Subject: Cargo drone for hill farms

Hello,

Our dealers serve coffee growers on steep land, where people carry the bags to the road. We want a large battery-powered multirotor drone that lifts 50 kg on a sling line. Plan on 20,000 a year. The sling point must hold 1,500 N.

In the spraying season it carries our existing tank, so two spray heads and their pumps stay on board. The tank stands on three feet: two 350 mm apart, and one 350 mm behind them on the centre line. Their plane rises 16° toward the nose.

Our chargers serve 52 V batteries, and the field supply is planned on 13.32 kW drawn in a loaded hover. At 52 V, full thrust should be at least 1.5 times the loaded weight. One battery must give five minutes out with the load and four back without it, with a fifth left.

Ready to fly without a load, it may weigh 65 kg and measure 4.2 m across the blade tips. It travels on a pickup, so it must fold into 1.4 x 1.4 m and 1.0 m high. One person folds it and changes the battery without tools. It must refuse to take off if anything that folds is unlocked.

It works in rain and dust, and must sense obstacles through spray mist. It lands without its load, at up to 3 g, sometimes on one side first.

We aim at a works cost of 5,000 euros with one battery. We have our own lines and tooling for metal and plastic parts and want to fill them; motors and electronic modules can be bought. Plastic walls above about 6 mm come off our presses with voids.

Please send us a proposal.

Kind regards,
Head of Product, Farm Machinery Components

**Design reasoning**

**What 50 kg asks of the air**

I budget 58 kg for the aircraft with its battery, well under the 65 kg allowed. Loaded it weighs 108 kg, or 1,059 N, so each of four rotors lifts 265 N in a hover.

Eight rotors in four stacked pairs would survive a motor failure. But they take eight motors, controllers and pairs of blades. Six rotors with the same total disc area would need no more power and would fit the 4.2 m. They also need six motors, controllers, arms and locks. The cost aim decides for four, but losing one rotor then loses the aircraft. That could kill someone below, so the manual must forbid flying over people, with or without a load. Whether the buyer takes that ban or wants six rotors is still open.

The rotors are 1,432 mm across. Each takes 17.4 N m at 1,590 rpm, which is 2.90 kW at the shaft and about 3.31 kW from the battery. Four draw 13.23 kW. Radars, cameras and lamps add 2.9 A at 12 V, or 35 W, which makes 13.26 kW against the buyer's 13.32. Hover power grows as the diameter shrinks: 1,422 mm rotors would take all 13.32 kW themselves and miss the figure by those 35 W, and 1,250 mm rotors would take about 15 kW. Neighbouring tips pass about 90 mm apart, seen from above.

**Direct drive**

The bought outrunner is rated at 22 N m and peaks at 40. Hovering needs 17.4, and full thrust on a full battery needs 33 at 2,200 rpm. No gearbox is needed. At 52 V a rotor gives 445 N, or 1.68 times its share of the weight. Two 6003 bearings carry the 17 mm shaft. The hover thrust of 265 N alone is an equivalent load of about 0.4 kN on one of them; against 6 kN that gives some 35,000 hours, before the side loads of forward flight.

**A thick blade from thin mouldings**

Eight blades per aircraft make 160,000 a year, too many for laid-up carbon at this price. Glass-filled nylon is cheap, but the blade is 12.5 mm thick near its neck, twice what the presses fill soundly. So a spar is moulded first and the blade over it. The neck becomes three layers of about 4.2 mm, and the eye's layers stay below 5 mm. The thickest point lies a fifth of the chord from the leading edge, which brings the mass forward against flutter.

At 2,200 rpm a blade pulls 5.8 kN. Its 10 mm bolt passes through both forged clamp plates, so shear is 5,800 / (2 x 78) = 37 MPa. Bending governs, at about 270 MPa, so the bolt must be hardened. The blades swing on these bolts for storage.

**Arms that pass each other**

Fixed arms cannot meet the pickup's limits. Folded along the frame, the rotor axes lie 735 and 802 mm from the hinges, while front and rear hinges are only 620 mm apart. At one height the arms would collide. The front hinges therefore sit 168 mm higher: beside the frame, front arms fold back above the level of the side beams, rear arms forward below it. Clips grip a rubber band on each tube. Folded, the machine is about 1.1 m long, 1.2 m wide and 892 mm high.

The arm tubes are 50 x 2 mm in 7075-T6. Carbon would save about 1.1 kg over all four, but the mass target doesn't need it and the cost target argues against it. At full thrust the longer arm sees 500 N x 0.694 m = 347 N m where it leaves its root, and 347,000 / 3,480 = 100 MPa.

At the hinge pin the moment is 401 N m before the arm's own weight is taken off. Two bushes 38 mm apart would turn that into 10.5 kN each, or up to 124 MPa of shear in the 12 mm steel pin, whose lower end is tapped M6. Bending governs: the middles of bush and bracket plate are 10.5 mm apart, which could make 700 MPa there. The pin must therefore be hardened, and the joint is to be tested. The root is gravity-cast A356, which can be heat-treated and takes the socket and cable channel in one piece.

**A lock without tools**

A threaded collar over the joint could be left half tightened. I use a lever and link that pass 3.9 mm beyond dead centre and pull the root onto a stop. Two nuts set that pull to 2 kN. It acts 64 mm from the pin, so it holds 128 N m against the motor's 40 N m peak reaction. A sprung plunger lies over the lever's tip. A magnet in the lever and a switch in the tube report the lock shut; on the ground, an open one drops the enable line to all motor controllers.

**A ladder round the tank**

The tank needs an open bay, so the centre is a ladder of four 30 x 60 mm box beams, tilted 16° to match its feet. Three seats carry these. The 6 mm walls take M6 threads, which saves nuts inside closed tubes. Die-cast brackets wrap the corners. In each, four 10 mm roll pins carry the arm's moment and eight screws hold it on.

The sling hangs from a 40 x 25 x 3 mm cross tube near the middle of the four rotors. At 1,500 N over 374 mm it sees 140 N m. The tilt puts the pull 16° off square, which makes about 92 MPa where the eye bolt's holes weaken it. The M10 eye is rated for 230 kg in line and 170 kg at 45°.

**Standing on rough ground**

Two bent loops of 25 x 2 mm tube each stand on two short feet, with the middle raised. A 3 g landing on one side puts 853 N on each foot. The rear foot is 84 mm from its socket's mouth, seen from above, which gives 72 N m and 93 MPa. Crossbars tie the loops and carry the pilot's camera and the rear radar.

**Nine minutes from one pack**

Five loaded minutes take 1.11 kWh. Without the load, hover power falls to about 5.2 kW, so four minutes take 0.35 kWh. A 52 V, 40 Ah pack holds 2.08 kWh and keeps 30%. A 30 Ah pack would be lighter but would keep only about 7%.

The pack drops into two rails with slots of different widths, so it fits one way round, and plugs in under its own weight. Two hand latches hold it.

**Wires, hoses and sensing**

Each arm draws 64 A through two AWG8 silicone wires inside its tube, with slack laid as a long coil for the fold. Rear looms run inside the side beams, with the pump hoses. The controllers sit on the arms, in the downwash, with short phase leads.

The spray heads hang under the rear motors. A 60 W motor turns each disc directly, rated at 0.05 N m. Cameras alone would be blind in mist, so one radar scans from the nose and one at the rear.

**Processes for 20,000 a year**

- Moulded: covers, sockets, feet, nose and battery case, with draft and mostly thin walls.
- Die-cast: brackets, controller cases and motor housings, machined only at fits, faces and holes.
- Extruded and sawn: motor mounts, spray hangers and battery rails, each with one constant section.
- Forged: blade clamps and lock links. Headed: pins and blade bolts.
- Bought: motors, bearings, cells, radars, pumps, valves, connectors and standard fasteners.

**Assembly and service**

The frame comes first, then landing gear and the electronics tub. Arms with their motors are pinned on and wired, then their controllers and covers close. Nose, propellers and battery follow. A controller lifts off on a loop of slack cable, and a blade changes with one bolt.

**Check against the brief**

- 50 kg and 1.5 times thrust: met by calculation, 1.68 times at 52 V. Thrust to be tested.
- 13.32 kW: not shown. The rotors take 13,320 x 1,422 / 1,432 = 13,227 W, and with 35 W for radars, cameras and lamps that is 13,262 W. Of the 58 W left, the flight board takes 6 W (0.5 A at 12 V), so only 52 W remain for losses in the converters, and 0.3 kg over the mass budget would take them. Hover power must be measured; if it is too high, rotors and arms must grow. Thin hill air costs power and thrust, so the buyer must still name the farms' height.
- Sling point, 1,500 N: met by calculation; 92 MPa in the beam against a yield of 240, and the eye is rated for 1.67 kN even at 45°.
- Flight time: met by calculation for hovering on a new pack, 30% left against 20. Below 1.46 / 0.8 = 1.83 kWh a pack must be retired. Climbs aren't counted; to be worked out and flown.
- Mass: 58 kg budget against 65; to be weighed.
- Size: met, 3.70 m over the tips (limit 4.2) and about 1.1 x 1.2 x 0.89 m folded (limit 1.4 x 1.4 x 1.0).
- Tank feet, spray gear and 52 V: met. The seats' middles lie 352 mm apart and 349 mm behind, at 16°; two heads and two pumps are on board; two stacks give 26 V each.
- Folding and battery change without tools: met by hand levers and latches; a lever opens at 2,000 x 3.9 / 116 = 67 N plus friction. Take-off refusal: switches on the four arm locks, to be tested; the blades have no lock or switch, and straighten as they spin. Before lift-off the flight controller therefore turns the rotors slowly, and refuses to take off if shaking or a low current betrays a folded blade. The limits for both are to be found by test before release.
- 3 g landing: the loop holds a load straight down, with 93 MPa where it yields at 240; sideways drag and the nylon sockets, tees and feet are to be tested.
- Rain, dust and sensing in mist: to be tested, with sealed motor bearings, which must still be specified.
- Plastic walls: at the limit, about 6 mm behind and beyond the blade's spar and in the feet; to be checked for voids.
- Cost: not costed; the parts must be priced against the 5,000 euros before release. Four rotors, aluminium arm tubes and moulded blades serve it.

Weak spots remain. At full thrust the cast hinge knuckle reaches an estimated 130 MPa and its pin up to 700, so the fatigue life of both needs a test. The parts list must first add what they can't do without: temper T6 for the root, and hardening for pins and blade bolts. Blade flutter is estimated to start above 2,600 rpm, against 2,200 in use, and needs a whirl test. The arm feeds have no fuses of their own, because a blown one would drop the aircraft. But a short could set a wire alight, so each controller's feed needs a fuse at the bus bars that carries full thrust and blows only on a short, which stops that rotor anyway.

**Open points**

The model that follows doesn't have this yet:

- Feed fuses: missed, and no release without them. At full thrust a feed carries 165 A for seconds, at up to 58.8 V, and on a short its fuse must blow before the pack's own of 500 A. Standing on the bar like the power board's small fuse, the four would lift their stiff cables by 14 mm or more, so the fuse has to be chosen and the cables' way to the arms laid out anew.

design.py (build123d, millimetres) builds the pieces and their assembly, and ends with product, the parts list, where each made piece names the folder of its shop programs. Part 1 of 4:

FILE: design.py
"""Folding farm quadcopter, flown without its tank as a 50 kg sling carrier. x: to its right, y: forward."""
from collections import defaultdict, namedtuple
from math import acos, atan2, cos, degrees, hypot, radians, sin, sqrt, tan

from build123d import *


# ---------------------------------------------------------------- sizes
# Centre frame: x across, y along the rising side beams, z square to them
FRAME_HEIGHT, FRAME_RISE = 481, 16
FRAME = Pos(0, 0, FRAME_HEIGHT) * Rot(FRAME_RISE, 0, 0)
FRAME_X, FRAME_END = 202, {"front": 415, "rear": -243}
BEAM_W, BEAM_H, BEAM_R = 30, 60, 3
BEAM_WALL = 6  # takes M6 threads
BEAM_X, BAY_X, BEAM_TOP = FRAME_X - BEAM_W / 2, FRAME_X - BEAM_W, BEAM_H / 2
AHEAD, SIDES = {"front": 1, "rear": -1}, {"right": 1, "left": -1}
SIDE_BOLTS, SIDE_BOLT_Z = (66, 92), 18  # from the frame's corner
CROSS_BOLTS, CROSS_BOLT_Z = {"front": (92, 118), "rear": (70, 100)}, {"front": (-18, 4), "rear": (-16, 16)}
# Two spring pins in each flange take the arm's moment, 8 kN each at most; the screws only hold the flange on. From the corner, and z
SHEAR_PIN_D, SIDE_PINS, CROSS_PINS = 10, [(50, 0), (93, 0)], {"front": [(64, -17), (105, -7)], "rear": [(50, 8), (100, 0)]}
REAR_NOTCH, FRONT_NOTCH = (40, 34), (60, BEAM_W - 2 * BEAM_WALL)  # cable ways, long and wide
HOSE_SLOT_Y, HOSE_SLOT, NOTCH_R = -110, (58, 22), 6
LEAD_HOLE_Y, PUMP_HOLE_Y, BEAM_TIE_Y = -128, 92, (124, -168)
LEAD_HOLE_D, LEAD_BORE = 17, 15
SLING_Y, SLING_W, SLING_H, SLING_WALL = 0, 40, 25, 3
SEAT_Y, SEATS = 140, {"side": (40, 52, (-10, 10)), "rear": (48, 68, (0,))}  # length, reach, screws
PUMP_Y, PUMP_PITCH, PUMP_SCREW_Z, PUMP_PORT, COUPLING_Y = -10, 76, 21, (30, 58, -6), -85

# Arms: x outward along the tube. In a hinge's own frame the arm folds toward +y
Arm = namedtuple("Arm", "pin sweep dihedral roll twist length")  # the hinge is rolled, the tube twisted in it
ARMS = {"front": Arm((232, 392, 589), 27.2, -4.5, -6, 4, 735), "rear": Arm((232, -228, 421), -40.1, 8.2, 0, 2, 802)}
FOLD, STOWED_BLADES = {"front": 117, "rear": 130}, {"front": 0, "rear": 23}
PRELOAD = 0.3  # degrees by which the lock, at dead centre, presses the root further into its buffer
ROTOR_ANGLE = {"front right": 10, "front left": -42, "rear right": 22, "rear left": 118}
TUBE_D, TUBE_START, TUBE_PAST = 50, 47, 40
TUBE_WALL, TUBE_SLOT_X, TUBE_SLOT, TUBE_SLOT_R, TUBE_TIE_X = 2, -40, (56, 24), 10, -74
BOND, TUBE_BOND = 0.1, 0.4  # glue lines, on the diameter; the wider takes up a drawn tube's tolerance
PIN_Y, PIN_D, BUSH_D, KNUCKLE_D = 26, 12, 14, 34
KNUCKLE, GAP, FORK, BASE_T, STOP_X = 25, 26, 33, 6, 12  # half heights of root, fork inside and outside
LAND_X, LAND_Y, PLATE_TIP = -13, 8, 38  # where the fork's milled lands begin
SLEEVE_D, SLEEVE_END, ROOT_SCREW_X = 58, 108, 88
LINK_PIN, LEVER_PIN, KNEE_PIN = Vector(24, -38), Vector(64, -41.5), Vector(130, -37)  # shut, 3.9 past dead centre
LINK_L, LEVER_L, LINK_HALF, CHEEK = (KNEE_PIN - LINK_PIN).length, (KNEE_PIN - LEVER_PIN).length, 8, 13.3
LINK_PIN_HALF, LINK_LUG, LINK_EYE = 30.5, (78, 88), (14, 7, 40)  # the eye bolt is DIN 444 M6: across, wide, long
BUFFER, BUFFER_Y, BUFFER_SQUEEZE, STOP_LAND = (6, 34, 3), -25, 0.6, 2.1  # metal lands flank the buffer
SENSOR_X, SENSOR_D, SENSOR_L = 163, 8, 6
BAND_X, BAND_START, BAND_L, BAND_D = 204, 188, 37, 55  # the clip grips at BAND_X
CATCH, CATCH_THREAD, CATCH_STROKE = Vector(181, -38.5), 14, 5  # its pin lies over the shut lever's tip
CLIP_HALF, CLIP_BITE, CLIP_TOE, CLIP_SCREWS = 15, 1.5, 96, [(y, z) for y in (66, 85) for z in (-8.5, 8.5)]
ESC_BACK, ESC_L, ESC_W, ESC_RIM, ESC_TOP, ESC_WALL = 247, 152, 58, 34, 56, 3
ESC_BOARD, ESC_BOARD_HOLES = (142, 49, 2), [(x, y) for x in (-56, 44) for y in (-20, 20)]
ESC_GAP, BRIDGE_X, THERMAL_PAD = 2, 10, (52, 47, 1.25)  # the transistors lie on top of the board and press into the pad
ESC_FLOOR, GASKET_W, GASKET_T = 32, 5, 3  # the case squeezes the foam by a third
GUARD_SCREW_X, GUARD_SCREW_Z, GUARD_TOP, LENS_X = 62, 38, 42, -66
PHASE_X, PHASE_Z, PHASE_PITCH, PHASE_D = 60, 58, 12, 6.6  # the posts' tops, and the leads
TERMINAL_END, TERMINAL_TOP, TERMINAL_SCREWS = 86, 69, [(68, y) for y in (-21.5, 21.5)]
WALL = 2.5  # mouldings

# Motor: z from its foot
CANT, MOUNT_H, MOUNT_L = 3, 46, 80
MOUNT_TOP_Y, MOUNT_KEEL_Y, MOUNT_KEEL = 42.5, 30, -82
MOTOR_BOLTS = [(x, y) for x in (-22, 22) for y in (-35, 35)]
COVER_SCREWS = [(x, y, z) for x in (-32, 32) for y, z in ((MOUNT_TOP_Y, -4), (MOUNT_KEEL_Y, -78))]
SHAFT_D, BEARING_D, BEARING_W, BEARING_GAP = 17, 35, 10, 17  # two 6003
STATOR_D, STATOR_BORE, STATOR_Z, STATOR_H = 140, 96, 14, 20
BELL_D, BELL_BORE, BELL_TOP, DECK_Z, FAN_D = 160, 154, 44, 53, 176
FAN_SCREW_R, FAN_SCREWS = 58, (30, 150, 270)
FOOT_BOLTS = [(x, y) for x in (-12, 12) for y in (-29, 29)]
HUB_BOLTS = [(x, y) for x in (-12, 12) for y in (-11, 11)]
HUB_FOOT_L, BLADE_Z, CLAMP_H, CLAMP_GAP, PIVOT_R = 40, 96, 17, 8, 52
PILOT_D, PILOT_DEPTH = 10, 6  # the shaft centres the hub foot and the lower clamp
ROTOR_R, CONING, LUG_R, LUG_HALF, BLADE_SWING = 716, 5, 22, 7, 107  # the clamps' centre blocks stop the swing
BLADE_BORE, BLADE_BUSH = 16, (16.05, 10.05)  # steel; a blade pulls 5.8 kN at 2200 rpm
# A rotor lifts 265 N with 17.4 N m at 1590 rpm. A full pack gives it 2200 rpm, 33 N m and 500 N; one at 52 V, 2080 rpm and 445 N.
# From the pivot: distance, leading edge, trailing edge, pitch angle, thickness
BLADE_ROWS = [(10, 16.5, -16.5, 0, 12), (40, 22, -23, 5, 12.5), (85, 28, -36, 17, 12), (150, 38, -60, 21, 11), (230, 38, -62, 18, 10),
              (330, 35, -56, 15.5, 8.5), (440, 29, -48, 13, 7), (550, 21, -39, 11, 5), (625, 11, -32, 9.5, 3.5), (ROTOR_R - PIVOT_R, -4, -29, 9, 2.2)]

# Nozzle: z along its head, from the stalk's sole
NOZZLE = Pos(3, 0, -248) * Rot(0, -10, 0)
HANGER_L, STALK_HALF, HANGER_SCREWS = 34, 20, [(0, -24), (0, 24)]
STALK_BOLTS, STALK_VENT, VALVE_AT, VALVE_PORT_X = (-128, -142), (2, -226), (36, 0, -184), 16
HEAD_D, RING_H, SKIRT_D, SKIRT_Z, FEED_Z = 54, 10, 79, -45, -25
HEAD_SCREWS = [(x, y) for x in (-13.5, 13.5) for y in (-13.5, 13.5)]

# Landing gear
LEG_D, LEG_WALL, LEG_BEND, LEG_LEAN, TRACK, SKID_Z = 25, 2, 50, 9.2, 510, 18
LOOP = [(-220, 368), (-414, SKID_Z), (-268, SKID_Z), (-172, 84), (286, 84), (384, SKID_Z), (508, SKID_Z), (394, 540)]  # corners, y and z
PAD_Y, PAD_L = (-313, 427), 32
BAR_D, BAR_WALL, BAR_Z = 20, 1.5, {"front": 342, "rear": 205}
TEE_REACH, TEE_SCREWS = 64, [(-28, 17), (-23, -17)]
SOCKET_L, SOCKET_BOLT = 78, 56
SOCKET_SCREWS = {"front": [(106, 400), (190, 362)], "rear": [(BEAM_X, -166), (162, -228)]}
WHIP_X, CAMERA_DROP, CAMERA_HALF, REAR_RADAR_X, RADAR_DROP, HANGER_T = 141, 28, 8, -143, 66, 12

# Nose, radars and battery
NOSE_RIM, NOSE_CREASE, NOSE_TOP, TUB_FLOOR, DECK_TOP = 630, 672, 712, 548, 716
NOSE_ROWS = {NOSE_RIM: [(201, 308), (201, 475), (118, 568)], NOSE_CREASE: [(194, 336), (192, 440), (106, 550)], NOSE_TOP: [(128, 364), (128, 430), (70, 524)]}
TUB_RIM = [(64, 389), (72, 403), (96, 409), (192, 464), (192, 486), (118, 568)]
TUB_SOLE = [(60, 412.5), (68, 426.5), (90, 430), (168, 474), (168, 486), (108, 556)]
NOSE_SCREWS = [(side * x, y) for side in (1, -1) for x, y in ((150, 483), (98, 542))]
RADAR_Y, RADAR_D, RADAR_BASE, RADOME_H, SCANNER_PCD = 465, 104, 28, 148, 44
ANTENNA_AT = (170, 410)
FACE_UNITS, FACE_Z, FACE_PITCH = {"Lamp": (-72, 72), "Stereo camera": (0,)}, 602, 56
POWER_BOARD, POWER_AT, POWER_HOLES = (130, 44, 1.6), (0, 458), [(x, y) for x in (-60, 60) for y in (-17, 17)]
FLIGHT_BOARD, FLIGHT_AT, FLIGHT_HOLES = (160, 60, 1.6), (0, 516), [(0, 23), *((x, y) for x in (-75, 75) for y in (-25, 25))]
BOARD_Z, SCREW_BORE = TUB_FLOOR + 10, 3.2
Sleeve = namedtuple("Sleeve", "bore body length flange thick")
DAMPER, PLUG_MOUNT, TUB_SLEEVE, PORT_GROMMET = Sleeve(3, 5, 1.6, 8, 1.5), Sleeve(4.2, 9, 3, 12, 1.5), Sleeve(6.6, 9, 3, 16, 1), Sleeve(3.4, 14, 3, 19, 1.5)
PLUG_Y, PLUG_SCREW_X, BUS_Y, BUS_Z, BUS = 368, 44, (424, 464), 644, (110, 30, 6)
BUS_BOLTS, BUS_LUGS, BUS_TAP = [(-8, 0), (8, 0)], [(x, y) for x in (-47, 47) for y in (-8, 8)], (26, 0)
TAP_FUSE_H, BUS_COVER_Z, BUS_COVER_SCREWS = 14, 674, (-9, 9)
BATTERY = Pos(0, 268, 422)
CASE_L, CASE_W, CASE_H, CASE_R, CASE_DRAFT = 320, 126, 228, 10, 1
LID_L, LID_W, LID_H, HOOD_X, HOOD_Y, HANDLE_X = 322, 138, 28, 56, 118, 112
STACK_X, POLE_X, POLE_Y, POLE_Z, STRAP = 78, 22, 32, 236, (64, 20, 3)
CELL_BOARD, CELL_BOARD_X, CELL_BOARD_Z, CELL_HOLES = (96, 80, 1.6), 96, 217, [(x, y) for x in (-43, 43) for y in (-35, 35)]
KEYPAD, KEYPAD_AT, KEYPAD_TAIL = (60, 20, 0.8), (62, 38), (14, 6)
RAIL_TOP, RAIL_L, RAIL_POST, RAIL_SCREWS = 647, 125, 25, (-76, -102)
RAIL_WEB, RAIL_AXIS, RAIL_SLOT, GUIDE_PLAY = 3.5, 4.5, {1: 20, -1: 15}, 0.5  # half widths, right and left: the pack fits one way round only

# The boards' sockets: use, kind, place on the board, turn, and the nets from pin 1 on
Socket = namedtuple("Socket", "use kind at turn nets")
HOVER_WATTS, AVIONICS_WATTS, ARM_NETS, LINK_NETS = 3307, 35, ["CAN_H", "CAN_L", "ENABLE", "GND"], ["+12V", "GND", "AUX_H", "AUX_L", "VOLTS", "+12V_FLIGHT"]
PHASE_PADS = ("J2", "J6", "J7")
ESC_SOCKETS = {"J1": Socket("supply", "pads", (-42, 0), 0, ["+52V", "GND"]),
               **{reference: Socket("phase", "pads", (PHASE_X, k * PHASE_PITCH), 0, [net]) for reference, k, net in zip(PHASE_PADS, (1, 0, -1), "UVW")},
               "J3": Socket("control", "GH", (-52, 5.5), 90, [*ARM_NETS[:3], "ENABLE_RETURN"]), "J4": Socket("lock sensor", "GH", (-52, -5), 90, ["+3V3_LOCK", "GND", "LOCK"]),
               "J5": Socket("nozzle", "PH flat", (-31, 0), 90, ["+52V_SPRAY", "GND", "SPEED", "+52V_SPRAY", "VALVE"])}
SUPPLY_PITCH, SUPPLY_H, SUPPLY_BORE, POST_D, POST_BORE = 11, 11, 5, 9, 7.5
ESC_BOARD_BORES = [*((ESC_SOCKETS["J1"].at[0], k * SUPPLY_PITCH / 2, SUPPLY_BORE) for k in (1, -1)), *((*ESC_SOCKETS[reference].at, POST_BORE) for reference in PHASE_PADS)]
POWER_SOCKETS = {"J1": Socket("supply", "XT30", (22, -16), 0, ["GND", "+52V"]),
                 "J2": Socket("right pump", "XH", (59, -4), 90, ["PUMP_RIGHT", "GND", "AUX_H", "AUX_L"]), "J3": Socket("left pump", "XH", (-60, -4), 90, ["PUMP_LEFT", "GND", "AUX_H", "AUX_L"]),
                 "J4": Socket("nose radar", "PH", (18, 17), 0, ["+12V_NOSE", "GND", "AUX_H", "AUX_L"]), "J5": Socket("rear radar", "PH", (-48, -16), 0, ["+12V_TAIL", "GND", "AUX_H", "AUX_L"]),
                 "J6": Socket("link", "PH", (-4, 17), 0, LINK_NETS), "J7": Socket("battery data", "GH", (-30, 17), 0, ["AUX_H", "AUX_L"])}
FLIGHT_SOCKETS = {"J1": Socket("link", "PH", (-4, -23), 0, LINK_NETS),
                  "J2": Socket("front right", "GH", (62, -25), 0, ARM_NETS), "J3": Socket("front left", "GH", (-62, -25), 0, ARM_NETS),
                  "J4": Socket("rear right", "GH", (49, -25), 0, ARM_NETS), "J5": Socket("rear left", "GH", (-49, -25), 0, ARM_NETS),
                  "J6": Socket("pilot camera", "GH", (33, -8), 90, ["+12V", "GND", "PILOT_DP", "PILOT_DM"]), "J7": Socket("stereo camera", "GH", (28, 10), 0, ["+12V", "GND", "STEREO_DP", "STEREO_DM"]),
                  "J8": Socket("right position", "U.FL", (68, 8), 0, ["GNSS_RIGHT", "GND"]), "J9": Socket("left position", "U.FL", (-68, 8), 180, ["GNSS_LEFT", "GND"]),
                  "J10": Socket("right whip", "U.FL", (68, -9), 0, ["LINK_RIGHT", "GND"]), "J11": Socket("left whip", "U.FL", (-68, -9), 180, ["LINK_LEFT", "GND"]),
                  "J12": Socket("right lamp", "GH", (56, 23), 0, ["+12V", "LAMP"]), "J13": Socket("left lamp", "GH", (-56, 23), 0, ["+12V", "LAMP"])}
CELL_SOCKETS = {"J1": Socket("lower stack", "PH", (-36, -24), 90, ["GND", *(f"CELL{k}" for k in range(1, 8)), "NTC_LOW", "GND"]),
                "J2": Socket("upper stack", "PH", (-36, 6), 90, [*(f"CELL{k}" for k in range(7, 15)), "NTC_HIGH", "GND"]),
                "J3": Socket("switch", "GH", (-22, 35), 0, ["DISCHARGE", "CHARGE", "SENSE_P", "SENSE_N", "PACK_H", "PACK_L"]),
                "J4": Socket("keypad", "GH", (27, 33), 0, ["KEY_FEED", "KEY", *(f"GAUGE{k}" for k in range(1, 5)), "GND"])}

PITCH = {3: 0.5, 4: 0.7, 5: 0.8, 6: 1, 8: 1.25, 10: 1.5}
TAP_DRILL = {3: 2.5, 4: 3.3, 5: 4.2, 6: 5, 8: 6.8, 10: 8.5}
X, Y, Z = Vector(1, 0, 0), Vector(0, 1, 0), Vector(0, 0, 1)
FLIP, CUT, ON_FLOOR = Rot(180, 0, 0), Mode.SUBTRACT, (Align.CENTER, Align.CENTER, Align.MIN)
SIDE_VIEW = Plane.XZ  # its normal points to -y


# ---------------------------------------------------------------- features
def seat(at, out):
    """A place whose z points out of a face."""
    return Plane(Vector(at), z_dir=Vector(out)).location


def point(place, *at):
    return (place * Pos(*at)).position


def heading(place, way=Z):
    return point(place, Vector(way)) - place.position


def aimed(start, end):
    return Pos(start) * Rot(0, 0, degrees(atan2((end - start).Y, (end - start).X)))


def rect(x0, x1, y0, y1):
    return [(x0, y0), (x1, y0), (x1, y1), (x0, y1)]


def centred(length, width):
    return rect(-length / 2, length / 2, -width / 2, width / 2)


def both_sides(half):
    return [*half, *((-p[0], *p[1:]) for p in reversed(half))]


def inset(points, by):
    """The polygon with each side moved inward."""
    corners = [Vector(*p[:2]) for p in points]
    triples = list(zip(corners[-1:] + corners, corners, corners[1:] + corners[:1]))
    sense = 1 if sum(b.cross(c).Z for _, b, c in triples) > 0 else -1
    moved = []
    for (a, b, c), given in zip(triples, points):
        first, second = (Z.cross(side.normalized()) * sense for side in (b - a, c - b))
        corner = b + (first + second) * (by / (1 + first.dot(second)))
        moved.append((corner.X, corner.Y, *given[2:]))
    return moved


def outline(points, plane=Plane.XY, r=0):
    """A polygon sketch; a corner's third number is its own radius or, if negative, its chamfer."""
    corners = [(Vector(*p[:2]), p[2] if len(p) > 2 else r) for p in points]
    with BuildSketch() as sketch:
        Polygon(*[p[:2] for p in points], align=None)
        for radius in {radius for _, radius in corners if radius}:
            (fillet if radius > 0 else chamfer)([v for v in sketch.vertices() if (Vector(v), radius) in corners], abs(radius))
    return plane * sketch.sketch.face()


def prism(points, plane, start, end, r=0, mode=Mode.ADD):
    extrude(outline(points, plane.offset(start), r), end - start, dir=plane.z_dir, mode=mode)


def drafted(points, plane, start, end, draft=1, r=0, mode=Mode.ADD):
    """A prism that narrows from start to end."""
    foot = Plane(plane.offset(start).origin, z_dir=plane.z_dir * (end - start))
    straight = Solid.extrude(outline(points, plane.offset(start), r), plane.z_dir * (end - start))
    flanks = [face for face in straight.faces() if abs(face.normal_at().dot(plane.z_dir)) < 0.5]
    add(straight.draft(flanks, foot, draft), mode=mode)


def peg(at, along, d, length, draft=0, mode=Mode.ADD):
    """A round boss or pin that narrows along its length."""
    plane, tip = Plane(Vector(at), z_dir=Vector(along)), d / 2 - length * tan(radians(draft))
    add(Solid.make_cone(d / 2, tip, length, plane) if draft else Solid.make_cylinder(d / 2, length, plane), mode=mode)


def turned(profile, mode=Mode.ADD):
    """Radius and height, revolved about z."""
    revolve(outline(profile, Plane.XZ), Axis.Z, mode=mode)


def polar(r, angle):
    return r * cos(radians(angle)), r * sin(radians(angle))


def hexagon(across_flats):
    return [polar(across_flats / sqrt(3), a) for a in range(0, 360, 60)]


Drilling = namedtuple("Drilling", "seat d depth kind", defaults=["plain"])  # kind: plain, tap or ream


def drill(holes):
    bores = [Solid.make_cylinder(hole.d / 2, hole.depth, Plane(hole.seat * FLIP)) for hole in holes]
    pilots = [Solid.make_cylinder(TAP_DRILL[hole.d] / 2, hole.depth + 2 * PITCH[hole.d], Plane(hole.seat * FLIP)) for hole in holes if hole.kind == "tap"]
    add(bores + pilots, mode=CUT)


def sided(place, side):
    """A place on the right, or its twin on the left: x and z mirrored, y reversed."""
    origin, x_dir, z_dir = (Vector(side * v.X, v.Y, v.Z) for v in (place.position, heading(place, X), heading(place)))
    return Plane(origin, x_dir, z_dir).location


# ---------------------------------------------------------------- places
def righted(end, side):
    """One root serves all four arms: two lie on their backs."""
    return FLIP if side == AHEAD[end] else Pos()


def hinge_place(end, side=1):
    arm = ARMS[end]
    upright = sided(Pos(arm.pin) * Rot(0, 0, arm.sweep) * Rot(0, -arm.dihedral, 0) * Rot(arm.roll, 0, 0), side)
    return upright * righted(end, side) * Pos(0, -PIN_Y, 0)


def arm_place(end, side=1):
    return hinge_place(end, side) * righted(end, side) * Rot(side * ARMS[end].twist, 0, 0)


def motor_place(end, side=1):
    return arm_place(end, side) * Pos(ARMS[end].length, 0, 0) * Rot(0, CANT, 0) * Pos(0, 0, MOUNT_H)


def clip_place(end, side=1):
    """Round the folded arm's band: x outward, y toward the side beam."""
    folded = hinge_place(end, side) * Pos(0, PIN_Y, 0) * Rot(0, 0, FOLD[end]) * Pos(BAND_X, -PIN_Y, 0)
    along = heading(folded, X)
    return Plane((side * (ARMS[end].pin[0] + PIN_Y), folded.position.Y, folded.position.Z), X * side, Vector(0, along.Y, along.Z) * -side).location


def loop_corners(side=1):
    return [Vector(side * (TRACK / 2 - (z - SKID_Z) * tan(radians(LEG_LEAN))), y, z) for y, z in LOOP]


def leg_line(end):
    """The right leg's upper end, and the way up along it."""
    corners = loop_corners()
    top, foot = corners[:2] if end == "rear" else corners[:-3:-1]
    return top, (top - foot).normalized()


def socket_place(end):
    top, up = leg_line(end)
    rise = (point(FRAME, 0, 0, -BEAM_TOP) - top).dot(heading(FRAME)) / up.dot(heading(FRAME))
    return Plane(top + up * rise, X - up * up.X, up).location


def tee_place(end):
    top, up = leg_line(end)
    return Plane(top + up * ((BAR_Z[end] - top.Z) / up.Z), X, X.cross(up)).location


def cross_y(end):
    return FRAME_END[end] - AHEAD[end] * BEAM_W / 2


def side_seats(end, side, spots):
    return [seat((side * (FRAME_X + BASE_T), FRAME_END[end] - AHEAD[end] * back, z), X * side) for back, z in spots]


def cross_seats(end, side, spots):
    return [seat((side * (FRAME_X - back), FRAME_END[end] + AHEAD[end] * BASE_T, z), Y * AHEAD[end]) for back, z in spots]


def side_bolts(end, side=1):
    return side_seats(end, side, [(back, z) for back in SIDE_BOLTS for z in (-SIDE_BOLT_Z, SIDE_BOLT_Z)])


def cross_bolts(end, side=1):
    return cross_seats(end, side, [(back, z) for back in CROSS_BOLTS[end] for z in CROSS_BOLT_Z[end]])


def shear_pins(end, side):
    return side_seats(end, side, SIDE_PINS) + cross_seats(end, side, CROSS_PINS[end])


def rail_place(side):
    return Pos(side * BAY_X, BATTERY.position.Y, RAIL_TOP) * Rot(0, 0, 90 - 90 * side)


def tank_seat_places():
    """In the frame: on each beam's outer top edge, x outward."""
    return {1: Pos(FRAME_X, SEAT_Y, BEAM_TOP), -1: Pos(-FRAME_X, SEAT_Y, BEAM_TOP) * Rot(0, 0, 180), 0: Pos(0, FRAME_END["rear"], BEAM_TOP) * Rot(0, 0, -90)}


def face_place(x):
    """On the tub's leaning front wall."""
    low, high = Vector(x, TUB_SOLE[-1][1], TUB_FLOOR), Vector(x, TUB_RIM[-1][1], NOSE_RIM)
    return Plane(low + (high - low) * ((FACE_Z - TUB_FLOOR) / (NOSE_RIM - TUB_FLOOR)), X, (high - low).cross(X)).location


CLIP_FOOT = FRAME_X - ARMS["front"].pin[0] - PIN_Y
SEAT_SCREWS = {kind: [seat((0, y, -13), X) for y in sizes[2]] for kind, sizes in SEATS.items()}
ARM_IN_MOTOR = Pos(0, 0, -MOUNT_H) * Rot(0, -CANT, 0)


# ---------------------------------------------------------------- centre frame
def box_tube(width, height, wall, plane, start, end):
    prism(centred(width, height), plane, start, end, BEAM_R)
    prism(centred(width - 2 * wall, height - 2 * wall), plane, start, end, mode=CUT)


def wall_tap(place, d):
    return Drilling(place, d, BEAM_WALL + 3 * PITCH[d], "tap")


def bracket_taps(bolts):
    return [wall_tap(bolt * Pos(0, 0, -BASE_T), 6) for bolt in bolts]


def pin_holes(pins):
    return [Drilling(pin * Pos(0, 0, -BASE_T), SHEAR_PIN_D, BEAM_WALL + 1) for pin in pins]


def lead_ports(side):
    return [seat((side * BEAM_X, LEAD_HOLE_Y, -BEAM_TOP), -Z), seat((side * BAY_X, PUMP_HOLE_Y, 0), -X * side)]


def side_beam_holes(side):
    home = FRAME.inverse()
    holes = bracket_taps(side_bolts("front", side) + side_bolts("rear", side))
    holes += pin_holes(pin for end in AHEAD for pin in side_seats(end, side, SIDE_PINS))
    holes += [wall_tap(home * clip_place(end, side) * seat((CLIP_FOOT, *at), X), 5) for end in AHEAD for at in CLIP_SCREWS]
    holes += [wall_tap(home * rail_place(side) * seat((0, 0, z), -X), 5) for z in RAIL_SCREWS]
    holes += [wall_tap(tank_seat_places()[side] * screw, 5) for screw in SEAT_SCREWS["side"]]
    holes += [wall_tap(seat((side * BAY_X, PUMP_Y + k * PUMP_PITCH / 2, PUMP_SCREW_Z), -X * side), 5) for k in (-1, 1)]
    holes += [wall_tap(seat((side * BEAM_X, SLING_Y + k * SLING_W / 4, -BEAM_TOP), -Z), 6) for k in (-1, 1)]
    holes += [wall_tap(seat((side * x, y, -BEAM_TOP), -Z), 6) for end in AHEAD for x, y in SOCKET_SCREWS[end] if x > BAY_X]
    holes += [Drilling(port, LEAD_HOLE_D, BEAM_WALL + 1) for port in lead_ports(side)]
    holes += [Drilling(seat((side * BAY_X, y, z), -X * side), 4, BEAM_WALL + 1) for y in BEAM_TIE_Y for z in (-7, 7)]
    return holes + [wall_tap(seat((-BEAM_X, COUPLING_Y, BEAM_TOP), Z), 6)] * (side < 0)


def make_side_beam(side):
    rear, front = FRAME_END["rear"], FRAME_END["front"]
    with BuildPart() as beam:
        box_tube(BEAM_W, BEAM_H, BEAM_WALL, Plane((side * BEAM_X, 0, 0), X, Y), rear, front)
        (long, wide), through = REAR_NOTCH, BEAM_WALL + 1
        prism(rect(rear - 10, rear + long, -wide / 2, wide / 2), Plane.YZ, side * FRAME_X - through, side * FRAME_X + through, NOTCH_R, CUT)
        long, wide = HOSE_SLOT
        prism(rect(HOSE_SLOT_Y - long / 2, HOSE_SLOT_Y + long / 2, -wide / 2, wide / 2), Plane.YZ, side * BAY_X - through, side * BAY_X + through, NOTCH_R, CUT)
        long, wide = FRONT_NOTCH
        prism(rect(side * BEAM_X - wide / 2, side * BEAM_X + wide / 2, front - long, front + 10), Plane.XY, BEAM_TOP - through, BEAM_TOP + 1, NOTCH_R, CUT)
        drill(side_beam_holes(side))
    return beam.part


def crossbeam_holes(end):
    holes = bracket_taps(cross_bolts(end, 1) + cross_bolts(end, -1))
    holes += pin_holes(pin for side in (1, -1) for pin in cross_seats(end, side, CROSS_PINS[end]))
    holes += [wall_tap(seat((side * x, y, -BEAM_TOP), -Z), 6) for side in (1, -1) for x, y in SOCKET_SCREWS[end] if x < BAY_X]
    if end == "front":
        return holes + [wall_tap(screw, 6) for screw in TUB_SCREWS]
    return holes + [wall_tap(tank_seat_places()[0] * screw, 5) for screw in SEAT_SCREWS["rear"]] + [wall_tap(seat((x, cross_y(end), -BEAM_TOP), -Z), 6) for x in (-WHIP_X, WHIP_X)]


TUB_SCREWS = [seat((x, FRAME_END["front"], z), Y) for x in (-44, 44) for z in (-8, 18)]


def make_crossbeam(end):
    with BuildPart() as beam:
        box_tube(BEAM_W, BEAM_H, BEAM_WALL, Plane((0, cross_y(end), 0), Y, X), -BAY_X, BAY_X)
        drill(crossbeam_holes(end))
    return beam.part


EYE_SLEEVE_D, EYE_SEAT = 16, Pos(0, 0, -SLING_H / 2) * FLIP
SLING_SCREWS = [seat((x, y, SLING_H / 2 - SLING_WALL), -Z) for x in (-BEAM_X, BEAM_X) for y in (-SLING_W / 4, SLING_W / 4)]
SLING_HOLES = [Drilling(screw * Pos(0, 0, SLING_H - SLING_WALL), d, depth) for screw in SLING_SCREWS for d, depth in ((6.6, SLING_H + 1), (11, SLING_WALL + 1))]
SLING_HOLES += [Drilling(EYE_SEAT, 10.5, SLING_H + 1), Drilling(EYE_SEAT, EYE_SLEEVE_D + 0.5, SLING_WALL + 1)]


def make_sling_beam():
    with BuildPart() as beam:
        box_tube(SLING_W, SLING_H, SLING_WALL, Plane.YZ, -FRAME_X, FRAME_X)
        drill(SLING_HOLES)
    return beam.part


def frame_corner(end, side, grow=0):
    """The room that the frame's corner takes, and all beyond the bracket's tip, in the hinge's own frame."""
    edge, tip = FRAME_END[end] + AHEAD[end] * grow, FRAME_X - CROSS_BOLTS[end][1] - 14 - grow
    with BuildPart() as corner:
        plan = [(-300, 200), (tip, 200), (tip, 0), (FRAME_X + grow, 0), (FRAME_X + grow, -500), (-300, -500)]
        prism([(side * x, edge + AHEAD[end] * y) for x, y in plan], Plane(hinge_place(end, side).inverse() * FRAME), -250, 250)
    return corner.part


def bracket_holes(end, side):
    frame = hinge_place(end, side).inverse() * FRAME
    holes = [Drilling(frame * bolt, 6.6, BASE_T + 1) for bolt in side_bolts(end, side) + cross_bolts(end, side)]
    holes += [Drilling(frame * pin, SHEAR_PIN_D, BASE_T + 1) for pin in shear_pins(end, side)]
    return holes + [Drilling(Pos(0, PIN_Y, FORK), PIN_D, 2 * FORK + 2, "ream"), Drilling(Pos(LINK_PIN + Z * FORK), 8, 2 * FORK + 2, "ream")]


BRACKET_WINDOW, BRACKET_PORT_Y, BRACKET_PORT_D = rect(-36, 0, -15, 15), -4, 32  # cable ways, front and rear
PLATE_SECTION = [(-150, 23.8), (40, 25.8), (40, 30.1), (-150, 32.1)]
BRACKET_CORES = {"front": [(-78, -27), (-32, 27)], "rear": [(-50, -27)]}  # where wall, plate and flange meet


def bracket_window():
    with BuildPart() as window:
        drafted(BRACKET_WINDOW, SIDE_VIEW, 31, 19, 3, 6)
    return window.part


def make_hinge_bracket(end, side, machined=True):
    """Wraps the frame's corner; two plates carry the pins, and the wall between them meets the root's buffer."""
    frame, edge = hinge_place(end, side).inverse() * FRAME, FRAME_END[end]
    tips = [sorted((point(frame, side * x, y, z) for z in (-BEAM_TOP, BEAM_TOP)), key=lambda p: side * p.Z)
            for x, y in ((FRAME_X - CROSS_BOLTS[end][1] - 14, edge + AHEAD[end] * 3), (FRAME_X + 3, edge - AHEAD[end] * (SIDE_BOLTS[1] + 16)))]
    (cross_low, cross_high), (side_low, side_high) = [[(p.Y, p.Z) for p in pair] for pair in tips]
    rim = [cross_low, (-46, -side * 37), (46, -side * 37), side_low, side_high, (12, side * 37), (-46, side * 37), cross_high]
    inner, outer = frame_corner(end, side), frame_corner(end, side, BASE_T)
    with BuildPart() as plate:
        prism(PLATE_SECTION, SIDE_VIEW, -60, 60)
        drafted(rect(9, 50, 28, 34.4), Plane.YZ, -50, 17, 1, 2)
        prism([(-150, -49.4, 0), (32, -46), (PLATE_TIP, -20), (PLATE_TIP, 16), (12, 43), (-150, 45.9, 0)], Plane.XY, 0, 40, 8, Mode.INTERSECT)
    with BuildPart() as bracket:
        drafted(rim, Plane.YZ, -150, 10, 1, 4)
        add(outer, mode=Mode.INTERSECT)
        add([plate.part, plate.part.mirror(Plane.XY)])
        stop = STOP_X - BUFFER[2] + BUFFER_SQUEEZE
        prism([(stop, BUFFER_Y - 2), (stop, BUFFER_Y + 2), (-100, BUFFER_Y + 3.4), (-100, BUFFER_Y - 3.4)], Plane.XY, -28, 28)
        add(inner, mode=CUT)
        for x, z in BRACKET_CORES[end]:
            peg((x - 40, -24, side * z), X, 6, 40, 2, CUT)
        if end == "front":
            add(bracket_window(), mode=CUT)
        else:
            peg((10, BRACKET_PORT_Y, 0), -X, BRACKET_PORT_D, 60, 1.5, CUT)
        if machined:
            prism([(LAND_Y, -GAP, 6), (60, -GAP), (60, GAP), (LAND_Y, GAP, 6)], Plane.YZ, LAND_X, 50, mode=CUT)
            for way in (1, -1):
                prism(rect(0, 70, way * FORK, way * (FORK + 16)), Plane.YZ, LAND_X, 50, 6, CUT)
            drill(bracket_holes(end, side))
    return bracket.part


CLIP_HOLES = [Drilling(seat((CLIP_FOOT + 5, *at), X), 5.5, 6) for at in CLIP_SCREWS]


def make_stowage_clip(drilled=True):
    """Its lips bite into the arm's rubber band; a web runs down between the screws."""
    r = BAND_D / 2
    with BuildPart() as clip:
        peg((0, 0, 0), Z, BAND_D + 7, CLIP_HALF, 0.6)
        drafted(rect(CLIP_FOOT, CLIP_FOOT + 4, -28, CLIP_TOE), Plane.XY, 0, CLIP_HALF, 0.6)
        drafted([(CLIP_FOOT + 1, -28), (-3, -r - 3.6), (-3, -r - 0.6), (CLIP_FOOT + 1, -25)], Plane.XY, 0, CLIP_HALF, 0.6)
        drafted([(CLIP_FOOT + 1, 56.5), (CLIP_FOOT + 1, 53), (-6, r + 0.5), (-3, r + 2.5)], Plane.XY, 0, CLIP_HALF, 0.6)
        drafted(rect(CLIP_FOOT + 1, -r, 6, 8.5), Plane.XY, 0, CLIP_HALF - 2, 0.6)
        prism([(CLIP_FOOT + 2, -26), (-6, -r - 1), (-6, r + 2), (CLIP_FOOT + 7, CLIP_TOE - 2), (CLIP_FOOT + 2, CLIP_TOE - 2)], Plane.XY, 0, 1.5)
        drafted(rect(6, 60, -40, 40), Plane.XY, 0, CLIP_HALF, -0.6, mode=CUT)
        for way in (1, -1):
            lip = [(2, r - CLIP_BITE), (10, r - CLIP_BITE), (28, r + 6), (27, r + 9.5), (9, r + 3.2), (2, r + 3.5)]
            drafted([(x, way * y) for x, y in lip], Plane.XY, 0, CLIP_HALF, 0.6)
        peg((0, 0, 0), Z, BAND_D, CLIP_HALF, -0.6, CUT)
        mirror(about=Plane.XY)
        if drilled:
            drill(CLIP_HOLES)
    return clip.part


SEAT_LEG, SEAT_TOP, SEAT_VOID, SEAT_GROOVE = 4, 18, rect(-26, -1, 4, 13), (8, 3)
SEAT_HOLES = {kind: [Drilling(screw * Pos(0, 0, SEAT_LEG), 5.5, SEAT_LEG + 1) for screw in screws] for kind, screws in SEAT_SCREWS.items()}


def seat_profile(kind):
    reach = SEATS[kind][1]
    return [(0, -22), (SEAT_LEG, -22), (SEAT_LEG, 14), (0, SEAT_TOP), (-reach, SEAT_TOP), (-reach, 13), (-BEAM_W, 13), (-BEAM_W, 0), (0, 0)]


def make_tank_seat(kind):
    half, (wide, deep) = SEATS[kind][0] / 2, SEAT_GROOVE
    with BuildPart() as pad:
        prism(seat_profile(kind), SIDE_VIEW, -half, half)
        prism(SEAT_VOID, SIDE_VIEW, -half, half, mode=CUT)
        if kind == "rear":
            with BuildSketch(Plane.YZ.offset(SEAT_LEG)), Locations((0, SEAT_TOP)):
                SlotCenterToCenter(2 * SEAT_TOP, wide, 90)
            extrude(amount=-deep, mode=CUT)
        drill(SEAT_HOLES[kind])
    return pad.part


def rail_profile(side):
    slot = RAIL_SLOT[side]
    return [(y, x) for x, y in both_sides([(RAIL_POST + 5, 0), (RAIL_POST + 5, -7.5), (RAIL_POST + 3, -9.5), (slot + 1, -9.5), (slot, -8.5), (slot, -RAIL_WEB)])]


LEAF, LEAF_TOP, LEAF_SCREWS = (10, 38, 0.8), 3, (-24, -31)  # the latch's detent spring
RAIL_HOLES = [Drilling(seat((-RAIL_WEB, 0, z), -X), 5.5, 5) for z in RAIL_SCREWS] + [Drilling(Pos(-RAIL_AXIS, y, 0), 4, 12, "tap") for y in (-RAIL_POST, RAIL_POST)]
RAIL_HOLES += [Drilling(seat((0, -RAIL_POST, z), X), 3, 6.5, "tap") for z in LEAF_SCREWS]


def make_battery_rail(side):
    with BuildPart() as rail:
        prism(rail_profile(side), Plane.XY, -RAIL_L, 0)
        drill(RAIL_HOLES)
    return rail.part


RAIL_CAP_WAIST, RAIL_CAP_H = 3.2, 9.5


def make_rail_cap():
    with BuildPart() as cap:
        peg((0, 0, RAIL_CAP_WAIST), -Z, 10, RAIL_CAP_WAIST, 1)
        peg((0, 0, RAIL_CAP_WAIST), Z, 10, RAIL_CAP_H - RAIL_CAP_WAIST, 11)
        peg((0, 0, 0), Z, 4.3, RAIL_CAP_H, mode=CUT)
    return cap.part


LATCH_L, LATCH_FLAT = 21, RAIL_AXIS + 0.3


def make_battery_latch():
    """Its finger lies over the pack's lug, and its tab stops on the rail. The leaf spring bears on the flats of its foot."""
    with BuildPart() as latch:
        drafted(both_sides([(LATCH_FLAT, -LATCH_FLAT, 3), (LATCH_FLAT, LATCH_FLAT, 2)]), Plane.XY, RAIL_CAP_WAIST, 0, 1)
        peg((0, 0, RAIL_CAP_WAIST), Z, 11.4, RAIL_CAP_H - RAIL_CAP_WAIST, 8)
        drafted(rect(-LATCH_FLAT, LATCH_FLAT, 0, LATCH_L), Plane.XY, RAIL_CAP_WAIST, RAIL_CAP_H - 0.5, 1, 1.2)
        drafted(rect(3, RAIL_AXIS + 1.9, LATCH_L - 9, LATCH_L - 2), Plane.XY, RAIL_CAP_WAIST, RAIL_CAP_H - 0.5, 1)
        drafted(rect(RAIL_AXIS - 0.05, RAIL_AXIS + 1.9, LATCH_L - 9, LATCH_L - 2), Plane.XY, RAIL_CAP_WAIST, -3, 1)
        peg((0, 0, 0), Z, 5.1, RAIL_CAP_H, -0.6, CUT)
    return latch.part


LEAF_PLAN = [(x, y, 1) for x, y in rect(-LEAF[0] / 2, LEAF[0] / 2, LEAF_TOP - LEAF[1], LEAF_TOP)]


def make_latch_leaf():
    with BuildPart() as leaf:
        prism(LEAF_PLAN, Plane.XY, 0, LEAF[2])
        for y in LEAF_SCREWS:
            peg((0, y), Z, SCREW_BORE, LEAF[2], mode=CUT)
    return leaf.part


# ---------------------------------------------------------------- arm root and lock
CHANNEL_Y = PIN_Y - KNUCKLE_D / 2
CHANNEL = rect(-21.5, CHANNEL_Y, -19, 19)  # the cables' way
RIB_X, RIB_FLOOR = 31, 16  # the crossed ribs on the folding side
ROOT_SCREWS = [seat((ROOT_SCREW_X, 0, way * (SLEEVE_D / 2 + 1)), Z * way) for way in (1, -1)]
ROOT_HOLES = [Drilling(Pos(0, PIN_Y, KNUCKLE), BUSH_D, 2 * KNUCKLE + 2, "ream"), Drilling(Pos(LEVER_PIN + Z * LINK_HALF), 6, 2 * LINK_HALF + 2, "ream"),
              *(Drilling(screw, 5, 9.5, "tap") for screw in ROOT_SCREWS)]


def make_arm_root(machined=True):
    """The knuckle takes the arm's whole moment: 360 N m at full thrust."""
    with BuildPart() as root:
        drafted([(10, -28.5, 0), (52, -28.5), (52, 30), (4.6, PIN_Y + 16.3, 0), (0, PIN_Y, 0), (0, CHANNEL_Y - 2, 0), (10, CHANNEL_Y - 2, 0)], Plane.XY, 0, KNUCKLE, 1.5, 2.5)
        peg((0, PIN_Y, 0), Z, KNUCKLE_D, KNUCKLE, 1.5)
        drafted([(LEVER_PIN.X - 10, -24, 0), (LEVER_PIN.X - 7.5, LEVER_PIN.Y - 7), (LEVER_PIN.X + 7.5, LEVER_PIN.Y - 7), (LEVER_PIN.X + 10, -24, 0)], Plane.XY, 0, LINK_HALF, 2, 3)
        drafted(rect(LEVER_PIN.X - 4, LEVER_PIN.X + 4, LEVER_PIN.Y + 6.5, -29.5), Plane.XY, LINK_HALF, 1.5, 3, 1, CUT)
        peg((ROOT_SCREW_X, 0, 24), Z, 13, SLEEVE_D / 2 - 23, 5)
        mirror(about=Plane.XY)
        revolve(outline([(42, 0), (42, SLEEVE_D / 2, -0.6), (SLEEVE_END, SLEEVE_D / 2, -1), (SLEEVE_END, 0)]), Axis.X)
        drafted(rect(-40, CHANNEL_Y, -40, 40), Plane.YZ, STOP_X, -20, -1, 3, CUT)
        drafted(CHANNEL, Plane.YZ, STOP_X - 4, TUBE_START, 1.5, 3, CUT)
        loft([outline(rect(y0, y1, -z, z), Plane.YZ.offset(x), 3) for x, y0, y1, z in ((STOP_X, -21.8, 7.5, 22.5), (STOP_X + 16, -20.5, 7, 17.5))], mode=CUT)  # bell mouth
        for way in (1, -1):
            drafted(rect(BUFFER_Y - 2.5, BUFFER_Y + 2.5, way * 18, way * 23.5), Plane.YZ, STOP_X, STOP_X - STOP_LAND, 5, 1)
            for pocket in ([(-11.5, 18), (11.5, 18), (0, 3)], [(13.5, 14.5), (13.5, -14.5), (2.4, 0)]):
                drafted([(RIB_X + way * x, way * z) for x, z in pocket], SIDE_VIEW, -42, -RIB_FLOOR, 2, 2, CUT)
        if machined:
            peg((TUBE_START, 0, 0), X, TUBE_D + TUBE_BOND, 70, mode=CUT)
            peg((SLEEVE_END, 0, 0), -X, TUBE_D + TUBE_BOND + 1.2, 2, 45, CUT)
            drill(ROOT_HOLES)
        else:
            peg((SLEEVE_END, 0, 0), -X, TUBE_D - 1.8, SLEEVE_END - TUBE_START, 1.25, CUT)
            for way in (1, -1):
                peg((0, PIN_Y, way * KNUCKLE), -Z * way, BUSH_D - 2.2, KNUCKLE, 2, CUT)
    return root.part


LUG_STOCK, NUT_SEAT_Y, NUT_SEAT_W = 1.5, -7, 10
LINK_HOLES = [Drilling(Pos(0, 0, LINK_HALF), 8, 2 * LINK_HALF + 2, "ream"), Drilling(seat((LINK_LUG[1], 0, 0), X), 6.2, 12)]


def make_lock_link(machined=True):
    """Bowed round the lever's pivot, so that its pull passes dead centre. Two nuts on its eye bolt set that pull to 2 kN."""
    near, far = LINK_LUG[0] - LUG_STOCK, LINK_LUG[1] + LUG_STOCK
    bow = [(-9, 8, 7), (-9, -7, 7), (30, -25.5, 20), (far, -25.5, 18), (far, 7, 2.5), (near, 7, 2.5), (near, -13, 5), (30, -13, 8), (7, 8, 7)]
    with BuildPart() as link:
        drafted(bow, Plane.XY, 0, LINK_HALF, 5)
        fillet(link.edges().group_by(Axis.Z)[-1], 1.5)
        mirror(about=Plane.XY)
        if machined:
            for x, way in zip(LINK_LUG, (-1, 1)):
                prism(rect(x, x + way * NUT_SEAT_W, NUT_SEAT_Y, 12), Plane.XY, -LINK_HALF, LINK_HALF, 1, CUT)
            drill(LINK_HOLES)
    return link.part


LEVER_HOLES = [Drilling(Pos(x, 0, CHEEK), 6, 2 * CHEEK + 2, "ream") for x in (0, LEVER_L)]
LEVER_TIP, LEVER_PAD = 116, aimed(LEVER_PIN, KNEE_PIN).inverse() * seat((SENSOR_X, -TUBE_D / 2, 0), Y)
MAGNET_SEAT = seat(LEVER_PAD.position - Y * 3.5, Y)


def make_lock_lever(machined=True):
    inner, knee = LINK_HALF + 0.3, LEVER_L + 25  # the fork is open as far as the folded link reaches
    with BuildPart() as pad:  # rests on the tube, round the lock's sensor
        peg((LEVER_PAD.position.X, 0, 0), Y, 11, 15, 2)
        split(bisect_by=Plane(LEVER_PAD), keep=Keep.BOTTOM)
    with BuildPart() as lever:
        for way in (1, -1):
            drafted([(-10, inner), (knee, inner), (LEVER_TIP + 2, 5), (LEVER_TIP + 2, 9), (knee, CHEEK), (-10, CHEEK)], SIDE_VIEW, 0, way * 8, 2)
        prism([(knee + 1, 0), (LEVER_TIP + 2, 0), (LEVER_TIP + 2, 7), (knee + 1, 10)], SIDE_VIEW, -2, 2)
        mirror(about=Plane.XY)
        prism([(-7.5, 0, 0), (-7, -7.5, 6.5), (knee, -7.5, 20), (LEVER_TIP - 0.1, -3, 1.5), (LEVER_TIP, 0, 0), (LEVER_TIP - 2.1, 3, 0), (knee, 7.5, 20), (-7, 7.5, 6.5)], Plane.XY, -20, 20, mode=Mode.INTERSECT)
        add(pad.part)
        loft([outline(rect(LEVER_TIP - 13, LEVER_TIP - back, -half, half), SIDE_VIEW.offset(-y)) for y, back, half in ((0, 0, 3), (6.5, 4.4, 2.5))])  # ramp that pushes the catch back
        peg(MAGNET_SEAT.position, Y, 6 + BOND, 5, -1.5, CUT)
        peg(MAGNET_SEAT.position, -Y, 4.6, 7, 2, CUT)
        if machined:
            drill(LEVER_HOLES)
    return lever.part


FOLD_PIN_L, PIN_PLAY, PIN_HEAD = 2 * FORK - 0.2, 0.04, (17, 4.5)
FOLD_PIN_HOLES = [Drilling(seat((0, 0, -FOLD_PIN_L), -Z), 6, 14, "tap")]


def make_fold_pin():
    r = (PIN_D - PIN_PLAY) / 2
    with BuildPart() as pin:
        turned([(0, 0), (r, 0), (r, 0.6 - FOLD_PIN_L), (r - 0.6, -FOLD_PIN_L), (0, -FOLD_PIN_L)])
        prism(hexagon(PIN_HEAD[0]), Plane.XY, 0, PIN_HEAD[1])
        drill(FOLD_PIN_HOLES)
    return pin.part


ClevisPin = namedtuple("ClevisPin", "d grip groove")  # grooved for a DIN 6799 clip
CLEVIS_PINS = {"Link pin": ClevisPin(8, 2 * LINK_PIN_HALF, 7), "Lever pin": ClevisPin(6, 2 * CHEEK, 5)}
CLIP_SIZES = {5: (11, 0.7), 7: (14, 0.9)}


def clevis_profile(pin):
    r, end = (pin.d - PIN_PLAY) / 2, -pin.grip - 3
    return [(0, end), (r - 0.5, end), (r, end + 0.5), (r, 0), (r + 2.5, 0), (r + 2.5, 1.7), (r + 2, 2.2), (0, 2.2)]


def make_clevis_pin(name):
    size = CLEVIS_PINS[name]
    with BuildPart() as pin:
        turned(clevis_profile(size))
        turned(rect(size.groove / 2, size.d, -size.grip - CLIP_SIZES[size.groove][1] - 0.05, -size.grip), CUT)
    return pin.part


CATCH_HOLES = [Drilling(seat(CATCH + X * CATCH_THREAD, X), 8, CATCH_THREAD + 3, "tap")]


def make_catch_collar(tapped=True):
    with BuildPart() as collar:
        peg((CATCH.X, 0, 0), X, BAND_D + 1, BAND_START - CATCH.X, 1)
        drafted([(CATCH.Y, -5), (-24, -9), (-24, 9), (CATCH.Y, 5)], Plane.YZ, CATCH.X, CATCH.X + 4.5, 1)
        peg(CATCH, X, 16, CATCH_THREAD, 1)
        peg(CATCH, X, TAP_DRILL[8] - 0.1, CATCH_THREAD, 0.6, CUT)
        peg((CATCH.X, 0, 0), X, TUBE_D + TUBE_BOND, BAND_START - CATCH.X, 0.6, CUT)
        if tapped:
            drill(CATCH_HOLES)
    return collar.part


SENSOR = Plane((SENSOR_X, 0.5 - TUBE_D / 2, 0), X, Y).location

def tube_holes(end, side):
    holes = [Drilling(Rot(-side * ARMS[end].twist, 0, 0) * screw * Pos(0, 0, -5), 5.2, 5) for screw in ROOT_SCREWS]
    holes += [Drilling(Rot(angle, 0, 0) * Pos(ARMS[end].length - ESC_BACK + TUBE_TIE_X, 0, TUBE_D / 2), 4, 4) for angle in (-22, 22)]
    holes += [Drilling(arm_place(end, side).inverse() * hinge_place(end, side) * SENSOR * FLIP * Pos(0, 0, 0.5), SENSOR_D + BOND, 4)]
    return holes + [Drilling(seat((ARMS[end].length, TUBE_D / 2, 0), Y), 6, TUBE_D + 2, "ream")]


def make_arm_tube(end, side):
    slot, (long, wide) = ARMS[end].length - ESC_BACK + TUBE_SLOT_X, TUBE_SLOT
    with BuildPart() as tube:
        revolve(outline(rect(TUBE_START, ARMS[end].length + TUBE_PAST, TUBE_D / 2 - TUBE_WALL, TUBE_D / 2)), Axis.X)
        prism(rect(slot - long / 2, slot + long / 2, -wide / 2, wide / 2), Plane.XY, 0, TUBE_D, TUBE_SLOT_R, CUT)
        drill(tube_holes(end, side))
    return tube.part


def make_ring(outside, bore, length):
    with BuildPart() as ring:
        turned(rect(bore / 2, outside / 2, 0, length))
    return ring.part


# ---------------------------------------------------------------- speed controller
GUARD_SCREWS = [seat((x, way * ESC_W / 2, GUARD_SCREW_Z), Y * way) for way in (1, -1) for x in (-GUARD_SCREW_X, GUARD_SCREW_X)]
ESC_CEILING = ESC_TOP - ESC_WALL
ESC_BOARD_SEAT = Pos(0, 0, ESC_CEILING - ESC_GAP) * FLIP
ESC_HOLES = [Drilling(screw, 3, 4.5, "tap") for screw in GUARD_SCREWS] + [Drilling(ESC_BOARD_SEAT * Pos(x, y), 3, 5.5, "tap") for x, y in ESC_BOARD_HOLES]
POST_WINDOW = rect(PHASE_X - 7, PHASE_X + 7, -PHASE_PITCH - 7, PHASE_PITCH + 7)


def make_controller_case(machined=True):
    with BuildPart() as case:
        drafted(centred(ESC_L, ESC_W), Plane.XY, ESC_RIM, ESC_TOP, 1.2, 5)
        fillet(case.edges().group_by(Axis.Z)[-1], 2)
        drafted(inset(centred(ESC_L, ESC_W), ESC_WALL), Plane.XY, ESC_RIM, ESC_CEILING, 2.2, 2, CUT)
        with Locations(*ESC_BOARD_HOLES):
            peg((0, 0, ESC_TOP), Z, 8, 4.5, 5)
            peg((0, 0, ESC_CEILING), -Z, 7, ESC_GAP, 5)
        drafted(POST_WINDOW, Plane.XY, ESC_CEILING, ESC_TOP, -3, 6, CUT)
        drafted(rect(LENS_X - 3, LENS_X + 3, -12, 12), Plane.XY, ESC_CEILING, ESC_TOP, -5, 2, CUT)
        with Locations((-3, 0)), GridLocations(6, 0, 16, 1):
            drafted(centred(2.6, 50), Plane.XY, ESC_TOP, ESC_TOP + 10, 3)  # fins
        if machined:
            drill(ESC_HOLES)
    return case.part


FLOOR_PLAN, FLOOR_R, GASKET_R = inset(centred(ESC_L, ESC_W), 0.3), 5, 2
TUBE_SLOT_PLAN = [(TUBE_SLOT_X + x, y) for x, y in centred(*TUBE_SLOT)]


def make_controller_floor():
    """Shuts the case from below; its collar is bonded round the tube's cable slot."""
    with BuildPart() as floor:
        drafted(FLOOR_PLAN, Plane.XY, ESC_FLOOR, ESC_FLOOR - WALL, 1, FLOOR_R)
        drafted(inset(TUBE_SLOT_PLAN, -3), Plane.XY, ESC_FLOOR, 16, 1, TUBE_SLOT_R + 3)
        for x in (28, 70):
            drafted(rect(x - 1, x + 1, -15, 15), Plane.XY, ESC_FLOOR, 16, 1)
        drafted(TUBE_SLOT_PLAN, Plane.XY, ESC_FLOOR, 16, -1, TUBE_SLOT_R, CUT)
        peg((-ESC_L / 2, 0, 0), X, TUBE_D + BOND, ESC_L, mode=CUT)
    return floor.part


def make_controller_gasket():
    with BuildPart() as gasket:
        prism(FLOOR_PLAN, Plane.XY, 0, GASKET_T, FLOOR_R)
        prism(inset(FLOOR_PLAN, GASKET_W), Plane.XY, 0, GASKET_T, GASKET_R, CUT)
    return gasket.part


GUARD_HALF, GUARD_SLIT, GUARD_NOTCH = ESC_L / 2 + WALL + 1, 0.2, 16


def make_controller_guard():
    """One half of the slotted saddle."""
    wide, low = ESC_W / 2 + WALL, -TUBE_D / 2 - WALL - 1

    def section(wall):
        return [(0, low + wall), (wide - wall, low + wall + 0.6, 27.5 - wall), (wide - wall, 60), (0, 60)]

    with BuildPart() as room:
        prism(section(WALL), Plane.YZ, -90, 90)
        drafted(rect(WALL - GUARD_HALF, GUARD_HALF - WALL, -40, 70), SIDE_VIEW, 0, -40, 1, mode=Mode.INTERSECT)
    with BuildPart() as panels:
        for x in (-30, 30):
            drafted(rect(x - 25, x + 25, -20, -8), SIDE_VIEW, -wide - 1, -18, 3, 3)
        prism(section(0.8), Plane.YZ, -90, 90, mode=CUT)
    with BuildPart() as guard:
        prism(section(0), Plane.YZ, -90, 90)
        drafted(rect(-GUARD_HALF, GUARD_HALF, -40, GUARD_TOP + 1), SIDE_VIEW, 0, -40, 1, mode=Mode.INTERSECT)
        add(panels.part, mode=CUT)
        add(room.part, mode=CUT)
        peg((-90, 0, 0), X, TUBE_D + BOND, 180, mode=CUT)
        prism([(0, ESC_RIM - 0.3), (GUARD_NOTCH, ESC_RIM), (GUARD_NOTCH, 60), (0, 60)], Plane.YZ, -90, 90, mode=CUT)
        with GridLocations(10, 0, 11, 1):
            drafted(rect(-2.6, 2.6, 6, 32), SIDE_VIEW, -wide, WALL + 1 - wide, 3, 2, CUT)
        for x in (-GUARD_SCREW_X, GUARD_SCREW_X):
            peg((x, wide, GUARD_SCREW_Z), -Y, 3.4, 4, mode=CUT)
        split(bisect_by=Plane((0, GUARD_SLIT, 0), z_dir=Y))
    return guard.part


TERMINAL_BOX, BED_TOP, LEAD_AXIS = rect(50, TERMINAL_END, -27, 27), ESC_TOP + 1.5, PHASE_Z + PHASE_D / 2 + 1
GROMMET_NECK = both_sides([(17.5, BED_TOP), (17, TERMINAL_TOP - 2)])


def make_terminal_bed():
    """Bonded into the case's roof and round the three phase posts."""
    with BuildPart() as bed:
        drafted(TERMINAL_BOX, Plane.XY, ESC_TOP, BED_TOP, 1, 5)
        drafted(inset(POST_WINDOW, -0.1), Plane.XY, ESC_TOP, ESC_CEILING + 0.5, 3, 6)
        for at in TERMINAL_SCREWS:
            peg((*at, BED_TOP), Z, 6, TERMINAL_TOP - 2 - BED_TOP, 1)
            peg((*at, TERMINAL_TOP - 2), -Z, 2.4, TERMINAL_TOP - 2 - BED_TOP, 0.6, CUT)
        for k in (-1, 0, 1):
            peg((PHASE_X, k * PHASE_PITCH, ESC_CEILING), Z, POST_D + 2 * BOND, 6, mode=CUT)
    return bed.part


def make_terminal_cover():
    with BuildPart() as cover:
        drafted(TERMINAL_BOX, Plane.XY, BED_TOP, TERMINAL_TOP, 1, 5)
        fillet(cover.edges().group_by(Axis.Z)[-1], 2)
        drafted(inset(TERMINAL_BOX, 2), Plane.XY, BED_TOP, TERMINAL_TOP - 2, 1, 3, CUT)
        prism(GROMMET_NECK, Plane.YZ, TERMINAL_END - 4, TERMINAL_END, mode=CUT)
        for at in TERMINAL_SCREWS:
            peg((*at, TERMINAL_TOP), -Z, 3.2, 2, mode=CUT)
    return cover.part


def make_phase_grommet():
    """Comes on the motor's leads; the cover's end wall stands in its groove."""
    with BuildPart() as grommet:
        prism(GROMMET_NECK, Plane.YZ, TERMINAL_END - 2.2, TERMINAL_END)
        for start, end in ((TERMINAL_END - 2.2, TERMINAL_END - 4.7), (TERMINAL_END, TERMINAL_END + 10)):
            drafted(rect(-18.2, 18.2, BED_TOP, TERMINAL_TOP - 2), Plane.YZ, start, end, 1)
        for k in (-1, 0, 1):
            peg((TERMINAL_END - 5, k * PHASE_PITCH, LEAD_AXIS), X, PHASE_D, 20, mode=CUT)
    return grommet.part


def make_status_lens():
    with BuildPart() as lens:
        drafted(centred(11, 40), Plane.XY, 0, 8, 8, 3)
        drafted(centred(7, 36), Plane.XY, 0, 6, 8, 1.5, CUT)
    return lens.part


SLEEVE_L, SLEEVE_BACK = 116, 108


def make_arm_sleeve():
    """One half of the panelled sleeve between controller and motor."""
    r = TUBE_D / 2 + 3
    with BuildPart() as panels:
        for x in (-27, 27):
            drafted(rect(x - 22, x + 22, -9, 9), Plane.XY, r + 1, r - 5, 5, 3)
        peg((-SLEEVE_L, 0, 0), X, 2 * r - 2, 2 * SLEEVE_L, mode=CUT)
    with BuildPart() as sleeve:
        revolve(outline(rect(-SLEEVE_L, SLEEVE_L, (TUBE_D + BOND) / 2, r)), Axis.X)
        drafted(centred(SLEEVE_L, 80), Plane.XY, GUARD_SLIT, 40, 1, mode=Mode.INTERSECT)
        add(panels.part, mode=CUT)
    return sleeve.part
